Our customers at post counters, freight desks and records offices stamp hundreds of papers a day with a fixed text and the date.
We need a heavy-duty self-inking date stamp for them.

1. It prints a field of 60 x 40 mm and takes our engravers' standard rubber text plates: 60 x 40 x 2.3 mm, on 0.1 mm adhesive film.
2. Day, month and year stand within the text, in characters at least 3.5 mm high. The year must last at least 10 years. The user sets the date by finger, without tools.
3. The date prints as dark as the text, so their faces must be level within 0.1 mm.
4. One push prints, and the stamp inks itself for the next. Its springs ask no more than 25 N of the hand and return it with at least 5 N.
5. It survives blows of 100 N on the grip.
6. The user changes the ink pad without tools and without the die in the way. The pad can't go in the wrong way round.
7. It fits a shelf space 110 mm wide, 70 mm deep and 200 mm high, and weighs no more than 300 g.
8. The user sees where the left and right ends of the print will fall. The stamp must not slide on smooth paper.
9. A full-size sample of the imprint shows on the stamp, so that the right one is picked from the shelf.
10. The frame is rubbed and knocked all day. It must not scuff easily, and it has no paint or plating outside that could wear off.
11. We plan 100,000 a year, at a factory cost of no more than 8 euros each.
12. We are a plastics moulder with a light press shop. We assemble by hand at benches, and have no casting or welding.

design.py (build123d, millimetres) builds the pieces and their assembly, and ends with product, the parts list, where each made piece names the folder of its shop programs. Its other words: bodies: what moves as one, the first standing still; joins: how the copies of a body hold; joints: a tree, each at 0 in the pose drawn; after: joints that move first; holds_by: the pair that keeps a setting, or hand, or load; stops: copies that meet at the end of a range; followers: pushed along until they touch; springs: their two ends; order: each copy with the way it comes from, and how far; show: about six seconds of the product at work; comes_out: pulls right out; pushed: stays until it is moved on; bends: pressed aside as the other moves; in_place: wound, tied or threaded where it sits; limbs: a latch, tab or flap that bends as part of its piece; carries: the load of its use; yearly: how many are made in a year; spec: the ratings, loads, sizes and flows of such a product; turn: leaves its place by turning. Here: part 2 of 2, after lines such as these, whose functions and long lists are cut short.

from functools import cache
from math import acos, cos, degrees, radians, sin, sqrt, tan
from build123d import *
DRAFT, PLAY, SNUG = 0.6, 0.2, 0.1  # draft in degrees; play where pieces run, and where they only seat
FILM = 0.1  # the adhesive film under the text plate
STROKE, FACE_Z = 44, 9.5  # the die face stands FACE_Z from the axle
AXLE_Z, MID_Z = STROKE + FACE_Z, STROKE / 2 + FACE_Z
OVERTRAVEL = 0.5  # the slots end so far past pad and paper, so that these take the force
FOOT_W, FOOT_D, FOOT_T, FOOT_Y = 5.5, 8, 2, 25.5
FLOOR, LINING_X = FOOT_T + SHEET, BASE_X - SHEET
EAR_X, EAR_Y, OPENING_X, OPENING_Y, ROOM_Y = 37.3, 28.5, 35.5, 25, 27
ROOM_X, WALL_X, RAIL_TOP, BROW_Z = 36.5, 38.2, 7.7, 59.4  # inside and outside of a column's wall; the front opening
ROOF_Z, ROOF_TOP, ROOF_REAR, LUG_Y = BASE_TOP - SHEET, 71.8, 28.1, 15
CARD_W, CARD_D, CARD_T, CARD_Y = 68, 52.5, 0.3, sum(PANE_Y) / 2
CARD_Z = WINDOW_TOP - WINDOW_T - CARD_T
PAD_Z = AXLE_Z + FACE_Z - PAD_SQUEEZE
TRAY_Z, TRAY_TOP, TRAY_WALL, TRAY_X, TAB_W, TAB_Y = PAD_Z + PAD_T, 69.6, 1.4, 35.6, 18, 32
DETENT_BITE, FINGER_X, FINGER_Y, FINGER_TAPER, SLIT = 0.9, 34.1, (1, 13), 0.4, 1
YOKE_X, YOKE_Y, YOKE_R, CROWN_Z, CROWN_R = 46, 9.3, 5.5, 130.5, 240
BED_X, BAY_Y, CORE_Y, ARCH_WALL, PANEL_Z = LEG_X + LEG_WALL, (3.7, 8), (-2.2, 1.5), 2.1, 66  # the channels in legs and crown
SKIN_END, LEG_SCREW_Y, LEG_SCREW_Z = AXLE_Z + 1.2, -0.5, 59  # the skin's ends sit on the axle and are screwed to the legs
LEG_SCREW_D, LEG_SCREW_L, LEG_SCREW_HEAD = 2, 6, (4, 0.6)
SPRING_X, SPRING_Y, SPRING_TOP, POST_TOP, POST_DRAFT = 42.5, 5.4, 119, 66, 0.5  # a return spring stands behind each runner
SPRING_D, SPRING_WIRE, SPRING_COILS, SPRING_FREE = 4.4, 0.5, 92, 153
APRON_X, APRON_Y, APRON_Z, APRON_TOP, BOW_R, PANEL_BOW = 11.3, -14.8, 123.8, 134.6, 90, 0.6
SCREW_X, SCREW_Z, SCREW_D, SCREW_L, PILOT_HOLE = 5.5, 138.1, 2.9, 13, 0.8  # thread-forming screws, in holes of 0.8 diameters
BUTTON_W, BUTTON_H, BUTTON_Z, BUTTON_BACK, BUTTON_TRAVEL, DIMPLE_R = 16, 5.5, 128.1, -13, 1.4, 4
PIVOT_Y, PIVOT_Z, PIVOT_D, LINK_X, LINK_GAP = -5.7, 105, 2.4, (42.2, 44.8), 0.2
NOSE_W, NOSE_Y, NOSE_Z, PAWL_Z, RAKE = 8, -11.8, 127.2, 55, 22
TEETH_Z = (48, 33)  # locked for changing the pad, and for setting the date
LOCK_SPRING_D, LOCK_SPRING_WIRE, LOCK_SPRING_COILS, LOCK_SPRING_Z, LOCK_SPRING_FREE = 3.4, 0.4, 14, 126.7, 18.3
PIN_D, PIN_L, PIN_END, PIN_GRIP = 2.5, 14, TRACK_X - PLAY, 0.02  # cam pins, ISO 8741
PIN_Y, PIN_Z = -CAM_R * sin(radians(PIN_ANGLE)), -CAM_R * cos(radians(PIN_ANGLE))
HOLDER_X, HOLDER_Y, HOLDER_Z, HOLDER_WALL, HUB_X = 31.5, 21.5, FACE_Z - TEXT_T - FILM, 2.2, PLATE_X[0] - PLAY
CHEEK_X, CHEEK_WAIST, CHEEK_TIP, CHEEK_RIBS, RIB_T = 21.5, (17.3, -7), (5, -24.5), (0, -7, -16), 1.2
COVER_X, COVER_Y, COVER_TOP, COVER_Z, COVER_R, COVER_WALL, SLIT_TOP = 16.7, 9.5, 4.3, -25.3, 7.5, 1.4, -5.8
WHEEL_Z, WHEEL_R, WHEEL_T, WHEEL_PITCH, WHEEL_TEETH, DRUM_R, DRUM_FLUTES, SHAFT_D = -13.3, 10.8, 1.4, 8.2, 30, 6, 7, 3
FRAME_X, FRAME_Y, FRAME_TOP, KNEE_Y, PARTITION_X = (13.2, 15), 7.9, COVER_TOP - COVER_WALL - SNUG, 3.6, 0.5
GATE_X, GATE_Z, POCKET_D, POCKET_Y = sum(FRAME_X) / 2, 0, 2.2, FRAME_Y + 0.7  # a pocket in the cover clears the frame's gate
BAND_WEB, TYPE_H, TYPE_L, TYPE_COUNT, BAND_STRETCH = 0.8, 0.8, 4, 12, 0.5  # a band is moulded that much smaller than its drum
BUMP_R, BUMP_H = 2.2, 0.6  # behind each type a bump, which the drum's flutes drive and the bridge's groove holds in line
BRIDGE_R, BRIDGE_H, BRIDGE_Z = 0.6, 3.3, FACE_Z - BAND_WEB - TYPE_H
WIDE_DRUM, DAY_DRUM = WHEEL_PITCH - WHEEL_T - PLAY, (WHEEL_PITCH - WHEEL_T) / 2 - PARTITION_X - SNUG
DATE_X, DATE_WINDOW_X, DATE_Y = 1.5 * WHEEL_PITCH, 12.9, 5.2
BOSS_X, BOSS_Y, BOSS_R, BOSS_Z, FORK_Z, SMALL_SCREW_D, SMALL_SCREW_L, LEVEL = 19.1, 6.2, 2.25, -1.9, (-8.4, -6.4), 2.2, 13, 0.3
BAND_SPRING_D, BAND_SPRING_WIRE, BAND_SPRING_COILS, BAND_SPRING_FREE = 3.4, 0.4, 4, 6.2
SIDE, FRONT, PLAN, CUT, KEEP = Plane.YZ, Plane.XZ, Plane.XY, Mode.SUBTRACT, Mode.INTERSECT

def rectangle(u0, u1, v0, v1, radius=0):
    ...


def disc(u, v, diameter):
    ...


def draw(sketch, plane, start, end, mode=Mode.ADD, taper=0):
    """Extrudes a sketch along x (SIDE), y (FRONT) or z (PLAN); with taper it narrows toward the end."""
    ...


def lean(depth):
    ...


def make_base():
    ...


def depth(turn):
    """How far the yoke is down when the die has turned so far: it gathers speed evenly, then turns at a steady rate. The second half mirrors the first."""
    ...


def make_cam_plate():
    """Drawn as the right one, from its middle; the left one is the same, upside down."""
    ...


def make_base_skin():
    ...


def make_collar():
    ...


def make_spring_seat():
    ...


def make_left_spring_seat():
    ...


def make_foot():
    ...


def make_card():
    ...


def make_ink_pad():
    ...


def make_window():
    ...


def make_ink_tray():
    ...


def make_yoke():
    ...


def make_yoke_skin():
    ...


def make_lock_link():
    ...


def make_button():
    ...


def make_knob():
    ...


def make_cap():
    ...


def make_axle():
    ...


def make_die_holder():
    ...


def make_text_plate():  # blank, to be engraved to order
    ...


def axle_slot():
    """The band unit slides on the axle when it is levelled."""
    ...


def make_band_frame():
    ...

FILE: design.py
def cover_form(inset):
    with BuildPart() as form:
        draw(rectangle(inset - COVER_X, COVER_X - inset, COVER_Z + inset, HOLDER_Z), FRONT, 0, inset - COVER_Y, taper=DRAFT)
        fillet(form.faces().sort_by(Axis.Y)[0].edges().sort_by(Axis.Z)[0], COVER_R - inset)
        if not inset:
            chamfer([edge for edge in form.edges() if abs(edge.center().X) > COVER_X - PLAY and edge.center().Y < -PLAY and edge.center().Z < COVER_TOP], 1)
        split(bisect_by=PLAN.offset(COVER_TOP), keep=Keep.BOTTOM)
    return form.part

def make_band_cover():
    """One half of the cover; two meet on the middle plane."""
    with BuildPart() as cover:
        add(cover_form(0))
        # a forked ear for a screw, with its rib, and a lip over the frame's shoulder
        draw(rectangle(FRAME_X[1], BOSS_X + BOSS_R - SNUG, -BOSS_Y - BOSS_R - PLAY, -BOSS_Y + BOSS_R + RIB_T), PLAN, *FORK_Z)
        draw(rectangle(BOSS_X - SMALL_SCREW_D / 2 - SNUG, BOSS_X + 2 * BOSS_R, -BOSS_Y - SMALL_SCREW_D / 2 - SNUG, -BOSS_Y + SMALL_SCREW_D / 2 + SNUG, 1.1), PLAN, *FORK_Z, CUT)
        draw(rectangle(FRAME_X[1], BOSS_X + 0.8, WHEEL_Z - 3, FORK_Z[0]), FRONT, -BOSS_Y + BOSS_R, -BOSS_Y + BOSS_R + RIB_T)
        add(cover_form(COVER_WALL), mode=CUT)
        draw(rectangle(FRAME_X[0], COVER_X - 1, COVER_TOP - COVER_WALL, COVER_TOP), FRONT, 1 - COVER_Y, -KNEE_Y - PLAY)
        for x in (WHEEL_PITCH / 2, DATE_X):
            half = WHEEL_T / 2 + PLAY + lean(COVER_Y)
            draw(rectangle(x - half, x + half, 2 * COVER_Z, SLIT_TOP), FRONT, -COVER_Y, -2, CUT, DRAFT)
            draw(disc(0, WHEEL_Z, 2 * (WHEEL_R + PLAY)), SIDE, x - WHEEL_T / 2 - PLAY, x + WHEEL_T / 2 + PLAY, CUT)
        draw(axle_slot(), SIDE, 0, CHEEK_X, CUT)
        draw(disc(GATE_X, GATE_Z, POCKET_D), FRONT, -FRAME_Y, -POCKET_Y, CUT)  # room for the vestige of the frame's gate
        split(bisect_by=SIDE)
        mirror(about=SIDE)
    return cover.part


def wheel(drum):
    bore, end, slope = SHAFT_D / 2 + SNUG, WHEEL_T + drum, lean(drum)
    with BuildPart() as piece:
        with BuildSketch(FRONT):
            Polygon((bore, 0), (WHEEL_R, 0), (WHEEL_R, WHEEL_T), (DRUM_R + slope, WHEEL_T), (DRUM_R, end), (DRUM_R - 1.7, end),
                    (DRUM_R - 1.7 - slope, WHEEL_T), (bore + 1.3 + slope, WHEEL_T), (bore + 1.3, end), (bore, end))
        revolve(axis=Axis.Z)
        with BuildSketch(), PolarLocations(WHEEL_R + PLAY, WHEEL_TEETH):
            Circle(0.6)
        extrude(amount=WHEEL_T, mode=CUT)
        with BuildSketch(PLAN.offset(WHEEL_T)), PolarLocations(DRUM_R - BUMP_H + BUMP_R, DRUM_FLUTES, 180):  # flutes for the bumps of the band
            Circle(BUMP_R)
        extrude(amount=drum, mode=CUT)
    return piece.part


def make_wide_wheel():
    return wheel(WIDE_DRUM)


def make_day_wheel():
    return wheel(DAY_DRUM)


def band_run(grow):
    """Half the run of a band, from the middle of the bridge to the bottom of its drum."""
    drum, corner, centre = DRUM_R - BAND_STRETCH, Vector(TYPE_L / 2, BRIDGE_Z - BRIDGE_R), Vector(0, WHEEL_Z)
    out = (corner - centre).normalized().rotate(Axis.Z, -degrees(acos((drum - BRIDGE_R) / (corner - centre).length)))
    with BuildLine() as run:
        top = Line((0, BRIDGE_Z + grow), (corner.X, BRIDGE_Z + grow))
        bend = TangentArc(top @ 1, corner + out * (BRIDGE_R + grow), tangent=top % 1)
        flank = Line(bend @ 1, centre + out * (drum + grow))
        TangentArc(flank @ 1, (0, WHEEL_Z - drum - grow), tangent=flank % 1)
    return run.wire()


def band(width):
    middle = band_run(BAND_WEB / 2)
    stations = [Plane(middle @ (2 * k / TYPE_COUNT), x_dir=middle % (2 * k / TYPE_COUNT)) for k in range(TYPE_COUNT // 2 + 1)]
    with BuildPart() as piece:
        with BuildSketch():
            add(Face(band_run(BAND_WEB).close()))
            with Locations(*stations):  # the blocks that bear the type
                Rectangle(TYPE_L, BAND_WEB + 2 * TYPE_H)
            split(bisect_by=SIDE)
            with BuildSketch(mode=CUT):
                add(Face(band_run(0).close()))
                with Locations(*stations), Locations((0, BUMP_R - BUMP_H - BAND_WEB / 2)):
                    Circle(BUMP_R, mode=CUT)
            mirror(about=SIDE)
        extrude(amount=width / 2, both=True)
    return piece.part


def make_wide_band():
    return band(WIDE_DRUM - PLAY)


def make_day_band():
    return band(DAY_DRUM - PLAY)


# ---- Springs and standard parts

def coil(diameter, wire, length):  # the tube that the coils fill, at its fitted length
    with BuildPart() as spring:
        with BuildSketch():
            Circle(diameter / 2)
            Circle(diameter / 2 - wire, mode=CUT)
        extrude(amount=length)
    return spring.part


def make_return_spring():
    return coil(SPRING_D, SPRING_WIRE, SPRING_TOP - FLOOR)


def make_lock_spring():
    return coil(LOCK_SPRING_D, LOCK_SPRING_WIRE, BAY_Y[1] - lean(CROWN_Z - LOCK_SPRING_Z) - PIVOT_Y)


def make_band_spring():
    return coil(BAND_SPRING_D, BAND_SPRING_WIRE, BOSS_Z - FORK_Z[1])


def dowel(diameter, length):  # ISO 2338; a cam pin (ISO 8741) also has three ridges on its inner half, that bite into its hole
    with BuildPart() as pin:
        draw(disc(0, 0, diameter), PLAN, 0, length)
        chamfer(pin.edges().filter_by(GeomType.CIRCLE), diameter / 10)
    return pin.part


def tapping_screw(d, length):  # pan head; it has a cross recess and a thread
    with BuildPart() as screw:
        with BuildSketch(FRONT):
            Polygon((0, -length), (0.1 * d, -length), (d / 2, 0.8 * d - length), (d / 2, 0), (0.95 * d, 0), (0.95 * d, 0.48 * d), (0.62 * d, 0.83 * d), (0, 0.83 * d))
        revolve(axis=Axis.Z)
    return screw.part


def leg_screw():  # thin flat head; it has a cross recess and a thread
    r, head_r, head_h = LEG_SCREW_D / 2, LEG_SCREW_HEAD[0] / 2, LEG_SCREW_HEAD[1]
    with BuildPart() as screw:
        with BuildSketch(FRONT):
            Polygon((0, -LEG_SCREW_L), (r - 0.3, -LEG_SCREW_L), (r, 1 - LEG_SCREW_L), (r, 0), (head_r, 0), (head_r - 0.2, head_h), (0, head_h))
        revolve(axis=Axis.Z)
    return screw.part


if __name__ == "__main__":
    here, die, half_turn = Location(), Pos(0, 0, AXLE_Z), (Rot(0, 0, 0), Rot(0, 0, 180))
    along_x, inward = Rot(0, 90, 0), Rot(0, -90, 0)
    collar, plate, foot, spring, pin = make_collar(), make_cam_plate(), make_foot(), make_return_spring(), dowel(PIN_D, PIN_L)
    wide_wheel, day_wheel, wide_band, day_band = make_wide_wheel(), make_day_wheel(), make_wide_band(), make_day_band()
    cover, knob_screw, band_screw = make_band_cover(), tapping_screw(SCREW_D, SCREW_L), tapping_screw(SMALL_SCREW_D, SMALL_SCREW_L)
    band_spring, bosses = make_band_spring(), GridLocations(2 * BOSS_X, 2 * BOSS_Y, 2, 2)

    assembly = Compound(children=[
        here * make_base(),  # Base-1
        here * make_base_skin(),  # Base skin-1
        *[turn * collar for turn in half_turn],  # Collar
        *[Pos(0, 0, MID_Z) * Rot(0, angle, 0) * plate for angle in (0, 180)],  # Cam plate
        here * make_spring_seat(),  # Spring seat-1
        here * make_left_spring_seat(),  # Left spring seat-1
        *[place * foot for place in GridLocations(2 * (OPENING_X + PLAY) + FOOT_W, 2 * FOOT_Y, 2, 2)],  # Foot
        Pos(0, CARD_Y, CARD_Z) * make_card(),  # Card-1
        here * make_window(),  # Window-1
        here * make_ink_tray(),  # Ink tray-1
        Pos(0, 0, PAD_Z) * make_ink_pad(),  # Ink pad-1
        here * make_yoke(),  # Yoke-1
        here * make_yoke_skin(),  # Yoke skin-1
        *[Pos(s * YOKE_X, LEG_SCREW_Y, LEG_SCREW_Z) * Rot(0, s * 90, 0) * leg_screw() for s in (1, -1)],  # Leg screw
        here * make_knob(),  # Knob-1
        here * make_cap(),  # Cap-1
        *[turn * Pos(SCREW_X, 0, SCREW_Z) * knob_screw for turn in half_turn],  # Knob screw
        here * make_button(),  # Button-1
        here * make_lock_link(),  # Lock link-1
        Pos(0, PIVOT_Y, LOCK_SPRING_Z) * Rot(-90, 0, 0) * make_lock_spring(),  # Lock spring-1
        *[Pos(x, SPRING_Y, FLOOR) * spring for x in (SPRING_X, -SPRING_X)],  # Return spring
        die * along_x * make_axle(),  # Axle-1
        die * make_die_holder(),  # Die holder-1
        die * Pos(0, 0, HOLDER_Z + FILM) * make_text_plate(),  # Text plate-1
        *[die * turn * Pos(PIN_END, PIN_Y, PIN_Z) * inward * pin for turn in half_turn],  # Cam pin
        die * make_band_frame(),  # Band frame-1
        *[die * turn * cover for turn in half_turn],  # Band cover
        *[die * place * Pos(0, 0, FORK_Z[0]) * Rot(180, 0, 0) * band_screw for place in bosses],  # Band screw
        *[die * place * Pos(0, 0, FORK_Z[1]) * band_spring for place in bosses],  # Band spring
        die * Pos(FRAME_X[1], 0, WHEEL_Z) * inward * dowel(SHAFT_D, 2 * FRAME_X[1]),  # Wheel shaft-1
        *[die * turn * Pos(DATE_X + WHEEL_T / 2, 0, WHEEL_Z) * inward * wide_wheel for turn in half_turn],  # Wide wheel
        *[die * turn * Pos((WHEEL_PITCH + WHEEL_T) / 2, 0, WHEEL_Z) * inward * day_wheel for turn in half_turn],  # Day wheel
        *[die * turn * Pos(DATE_X - (WHEEL_T + WIDE_DRUM) / 2, 0, 0) * SIDE.location * wide_band for turn in half_turn],  # Wide band
        *[die * turn * Pos((WHEEL_PITCH - WHEEL_T - DAY_DRUM) / 2, 0, 0) * SIDE.location * day_band for turn in half_turn],  # Day band
    ])


def made(name, material, finish):
    return {name: {"folder": name.lower().replace(" ", "_"), "material": material, "finish": finish}}


def copies(name, count):
    return [f"{name}-{k + 1}" for k in range(count)]


BLACK, POM, STAINLESS = "#1c1c1e plastic", "acetal (POM)", "stainless steel 304"
WHEELS = {"year": "Wide wheel-1", "day units": "Day wheel-1", "day tens": "Day wheel-2", "month": "Wide wheel-2"}
SEATS = ["Spring seat-1", "Left spring seat-1"]
DETENTS = {"left detent": -1, "right detent": 1}
PAD_LOCK, DATE_LOCK = (PAWL_Z - z + 0.5 for z in TEETH_Z)  # how far the yoke is pressed for the pawls to go under the teeth
TURNING = [{"move": {"press": depth(turn)}, "seconds": 0.28, "steady": True} for turn in range(0, 181, 15)]
STEP = 360 / DRUM_FLUTES  # a wheel turns so far from one character to the next
LOCK, UNLOCK = ({"move": {"lock": travel}, "seconds": 0.15} for travel in (BUTTON_TRAVEL, 0))
X, Y, Z = [1, 0, 0], [0, 1, 0], [0, 0, 1]
LEFT, FORE, DOWN = [-1, 0, 0], [0, -1, 0], [0, 0, -1]

product = {
    "name": "Self-inking dater",
    "yearly": 100000,
    "pieces": {
        **made("Base", "ABS", BLACK), **made("Base skin", STAINLESS, "stainless steel"),
        **made("Cam plate", POM, BLACK), **made("Collar", POM, BLACK),
        **made("Spring seat", POM, BLACK), **made("Left spring seat", POM, BLACK), **made("Foot", "rubber", "dark grey rubber"),
        **made("Card", "card", "light grey card"), **made("Window", "PC", "clear"),
        **made("Ink tray", "ABS", BLACK), **made("Ink pad", "felt", "black felt"),
        **made("Yoke", "ABS", BLACK), **made("Yoke skin", STAINLESS, "stainless steel"),
        **made("Knob", "ABS", BLACK), **made("Cap", "ABS", "black plastic"),
        **made("Button", "ABS", "black plastic"), **made("Lock link", POM, BLACK),
        **made("Lock spring", "spring steel", "steel"), **made("Return spring", "spring steel", "steel"), **made("Band spring", "spring steel", "steel"),
        **made("Axle", "steel C45", "zinc steel"), **made("Die holder", "ABS", BLACK),
        **made("Text plate", "rubber", "grey rubber"), **made("Band frame", POM, BLACK), **made("Band cover", "ABS", BLACK),
        **made("Wide wheel", POM, BLACK), **made("Day wheel", POM, BLACK),
        **made("Wide band", "rubber NBR", "grey rubber"), **made("Day band", "rubber NBR", "grey rubber"),
        "Cam pin": {"bought": "half-length reverse-taper grooved pin ISO 8741 2.5x14 A1", "material": "stainless steel 303", "finish": "stainless steel"},
        "Wheel shaft": {"bought": "ISO2338 3x30"},
        "Knob screw": {"bought": "TAPPING 2.9x13"}, "Band screw": {"bought": "TAPPING 2.2x13"},
        "Leg screw": {"bought": "thin-head screw for plastics 2x6", "material": "bolt steel 23MnB4", "finish": "zinc steel",
                      "threads": [{"male": True, "d": LEG_SCREW_D, "pitch": -0.9, "from": [0, 0, 0], "to": [0, 0, -LEG_SCREW_L]}]},
    },
    "bodies": {
        "base": ["Base-1"],
        "yoke": ["Yoke-1", "Yoke skin-1", "Knob-1", "Cap-1", *copies("Knob screw", 2), *copies("Leg screw", 2), "Axle-1", "Lock spring-1"],
        "die": ["Die holder-1", "Text plate-1", *copies("Cam pin", 2), "Band frame-1", *copies("Band cover", 2), *copies("Band screw", 4),
                *copies("Band spring", 4), "Wheel shaft-1", *copies("Wide band", 2), *copies("Day band", 2)],
        "button": ["Button-1"], "link": ["Lock link-1"], "cartridge": ["Ink tray-1", "Ink pad-1"],
        **{name: [copy] for name, copy in WHEELS.items()},
    },
    "joins": [
        *[[copy, "Base-1", "snap"] for copy in (*copies("Cam plate", 2), *copies("Collar", 2), *SEATS, "Window-1")],
        *[[copy, "Base skin-1", "glue"] for copy in copies("Foot", 4)],
        *[[copy, "Die holder-1", "press"] for copy in copies("Cam pin", 2)],
        ["Cap-1", "Knob-1", "snap"], ["Axle-1", "Yoke-1", "press"],
        ["Text plate-1", "Die holder-1", "glue"], ["Ink pad-1", "Ink tray-1", "glue"],
    ],
    "joints": [
        {"name": "press", "type": "slide", "on": "base", "moves": "yoke", "at": [0, 0, AXLE_Z], "axis": DOWN, "range": [-OVERTRAVEL, STROKE + OVERTRAVEL]},
        # half a turn, and at either end the play of the pins in their tracks, which pad and paper take up
        {"name": "turn over", "type": "hinge", "on": "yoke", "moves": "die", "at": [0, 0, AXLE_Z], "axis": LEFT, "range": [-3, 183]},
        # the button goes in wherever the pawls miss the teeth; at PAD_LOCK and DATE_LOCK these hold the yoke until it is pressed again
        {"name": "lock", "type": "slide", "on": "yoke", "moves": "button", "at": [0, APRON_Y, BUTTON_Z], "axis": Y, "range": [0, BUTTON_TRAVEL],
         "after": {"press": PAD_LOCK}},
        {"name": "pawls", "type": "hinge", "on": "yoke", "moves": "link", "at": [0, PIVOT_Y, PIVOT_Z], "axis": LEFT, "range": [0, 3.8]},
        {"name": "change pad", "type": "slide", "on": "base", "moves": "cartridge", "at": [0, 0, TRAY_Z], "axis": Y, "range": [0, 60],
         "after": {"press": PAD_LOCK}, "comes_out": True, "holds_by": ["Ink tray-1", "Base-1"]},
        # the band's bumps catch in the drum's flutes, and the one that sits in the bridge's groove keeps band and wheel at their setting
        *[{"name": f"set {name}", "type": "hinge", "on": "die", "moves": name, "at": [0, 0, AXLE_Z + WHEEL_Z], "axis": X,
           "holds_by": [copy.replace("wheel", "band"), copy]} for name, copy in WHEELS.items()],
    ],
    "stops": [
        # in use the pad stops the yoke at 0 and the paper at STROKE; without them the axle meets the slots' ends
        *[{"joint": "press", "at": end, "between": ["Axle-1", "Cam plate-1"]} for end in (-OVERTRAVEL, STROKE + OVERTRAVEL)],
        {"joint": "lock", "at": 0, "between": ["Button-1", "Knob-1"]}, {"joint": "lock", "at": BUTTON_TRAVEL, "between": ["Button-1", "Yoke-1"]},
        {"joint": "change pad", "at": 0, "between": ["Ink tray-1", "Base-1"]},
    ],
    "limbs": [{"name": name, "of": "Ink tray-1",
               "box": [[x, y, z] for x, y, z in zip(sorted((s * (FINGER_X - PLAY), s * WALL_X)), (FINGER_Y[0], FINGER_Y[1] + PLAY), (PAD_Z, ROOF_Z))],
               "at": [s * (FINGER_X + TRAY_X) / 2, FINGER_Y[0], TRAY_Z], "axis": [0, 0, s], "range": [0, 6]} for name, s in DETENTS.items()],
    "followers": [
        *[{"joint": name, "between": [name, "Base-1"], "toward": -1} for name in DETENTS],
        *[{"joint": "turn over", "between": [pin, plate], "pushed": True} for pin, plate in zip(copies("Cam pin", 2), copies("Cam plate", 2))],
        {"joint": "pawls", "between": ["Lock link-1", "Button-1"], "toward": -1},
    ],
    "bends": [[copy.replace("wheel", "band"), copy] for copy in WHEELS.values()],
    "springs": [
        *[{"copy": copy, "from": ["base", [x, SPRING_Y, FLOOR]], "to": ["yoke", [x, SPRING_Y, SPRING_TOP]]}
          for copy, x in zip(copies("Return spring", 2), (SPRING_X, -SPRING_X))],
        {"copy": "Lock spring-1", "from": ["link", [0, PIVOT_Y, LOCK_SPRING_Z]], "to": ["yoke", [0, BAY_Y[1], LOCK_SPRING_Z]]},
    ],
    "order": [
        {"group": "band unit", "steps": [
            {"put": ["Band frame-1"]},
            # the bands go on first, over a side of the frame, and each is then stretched over its wheel
            *[{"put": [copy], "from": FORE, "travel": 25} for copy in WHEELS.values()],
            *[{"put": [copy.replace("wheel", "band")], "in_place": "threaded"} for copy in WHEELS.values()],
            {"put": ["Wheel shaft-1"], "from": X, "travel": 35},
            {"put": ["Band cover-1"], "from": FORE, "travel": 15}, {"put": ["Band cover-2"], "from": Y, "travel": 15}]},
        {"group": "die unit", "steps": [
            {"put": ["Die holder-1"]},
            {"put": ["Cam pin-1"], "from": X, "travel": 20}, {"put": ["Cam pin-2"], "from": LEFT, "travel": 20},
            {"put": copies("Band spring", 4), "from": DOWN, "travel": 25},
            {"put": ["@band unit"], "from": DOWN, "travel": 40},
            {"put": copies("Band screw", 4), "from": DOWN, "travel": 35},
            {"put": ["Text plate-1"], "from": Z, "travel": 10}]},
        {"group": "lock", "steps": [{"put": ["Lock link-1"]}, {"put": ["Lock spring-1"], "from": Y, "travel": 10}]},
        {"group": "knob", "steps": [{"put": ["Knob-1"]}, {"put": ["Button-1"], "path": [[0, 2.8, 0], [0, 0, -12]]}]},
        {"group": "handle", "steps": [
            {"put": ["Yoke-1"]},
            {"put": ["@lock"], "from": Z, "travel": 85},
            {"put": ["Yoke skin-1"], "from": Z, "travel": 85},
            {"put": ["Leg screw-1"], "from": X, "travel": 10}, {"put": ["Leg screw-2"], "from": LEFT, "travel": 10},
            {"put": ["@knob"], "from": Z, "travel": 15},
            {"put": copies("Knob screw", 2), "from": Z, "travel": 50},
            {"put": ["Cap-1"], "from": FORE, "travel": 35}]},
        {"group": "cartridge", "steps": [{"put": ["Ink tray-1"]}, {"put": ["Ink pad-1"], "from": DOWN, "travel": 10}]},
        {"put": ["Base-1"]},
        # the die unit comes in from the rear a little askew, one pin after the other into the open windows of the walls
        {"put": ["@die unit"], "turn": {"at": [0, 0, AXLE_Z], "axis": Z, "angle": -2.5}, "path": [[0.9, 0, 0], [0, 11.8, 0], [-1.8, 0, 0], [0, 50, 0]]},
        {"put": ["Cam plate-1"], "from": X, "travel": 15}, {"put": ["Cam plate-2"], "from": LEFT, "travel": 15},
        {"put": ["Base skin-1"], "from": FORE, "travel": 65},
        {"put": ["Card-1"], "from": Z, "travel": 10},
        {"put": ["Window-1"], "from": Z, "travel": 20},
        # the collars snap into the empty columns; the legs then stand behind their arms and lock them
        {"put": copies("Collar", 2), "from": Z, "travel": 25},
        {"put": ["@handle"], "from": Z, "travel": 30},
        # with yoke and die at the bottom of the stroke, the axle goes in through the skin's notch for a spring seat
        {"put": ["Axle-1"], "from": X, "travel": 100},
        {"put": copies("Return spring", 2), "from": DOWN, "travel": 120},
        {"put": SEATS, "from": DOWN, "travel": 70},
        {"put": copies("Foot", 4), "from": DOWN, "travel": 10},
        {"put": ["@cartridge"], "from": Y, "travel": 60},  # with the yoke locked at PAD_LOCK
    ],
    "show": [
        *TURNING, {"move": {"press": STROKE}, "seconds": 0.3}, *TURNING[:6:-1], {"move": {"press": DATE_LOCK}, "seconds": 0.28, "steady": True},
        LOCK, {"move": {"set day units": 2 * STEP, "set month": STEP}, "seconds": 0.5}, UNLOCK,
        *TURNING[6:0:-1], {"move": {"press": PAD_LOCK}, "seconds": 0.28, "steady": True},
        LOCK, {"move": {"change pad": 40}, "seconds": 0.4}, {"move": {"change pad": 0}, "seconds": 0.4}, UNLOCK,
        {"move": {"press": 0}, "seconds": 0.3},
    ],
    "carries": [{"on": ["Cap-1"], "newtons": 100}],
    "spec": {"size": [98, 62, 176], "grams": 250, "work": [{"drive": "press", "by": "hand", "out": "turn over", "travel": 180}]},
}
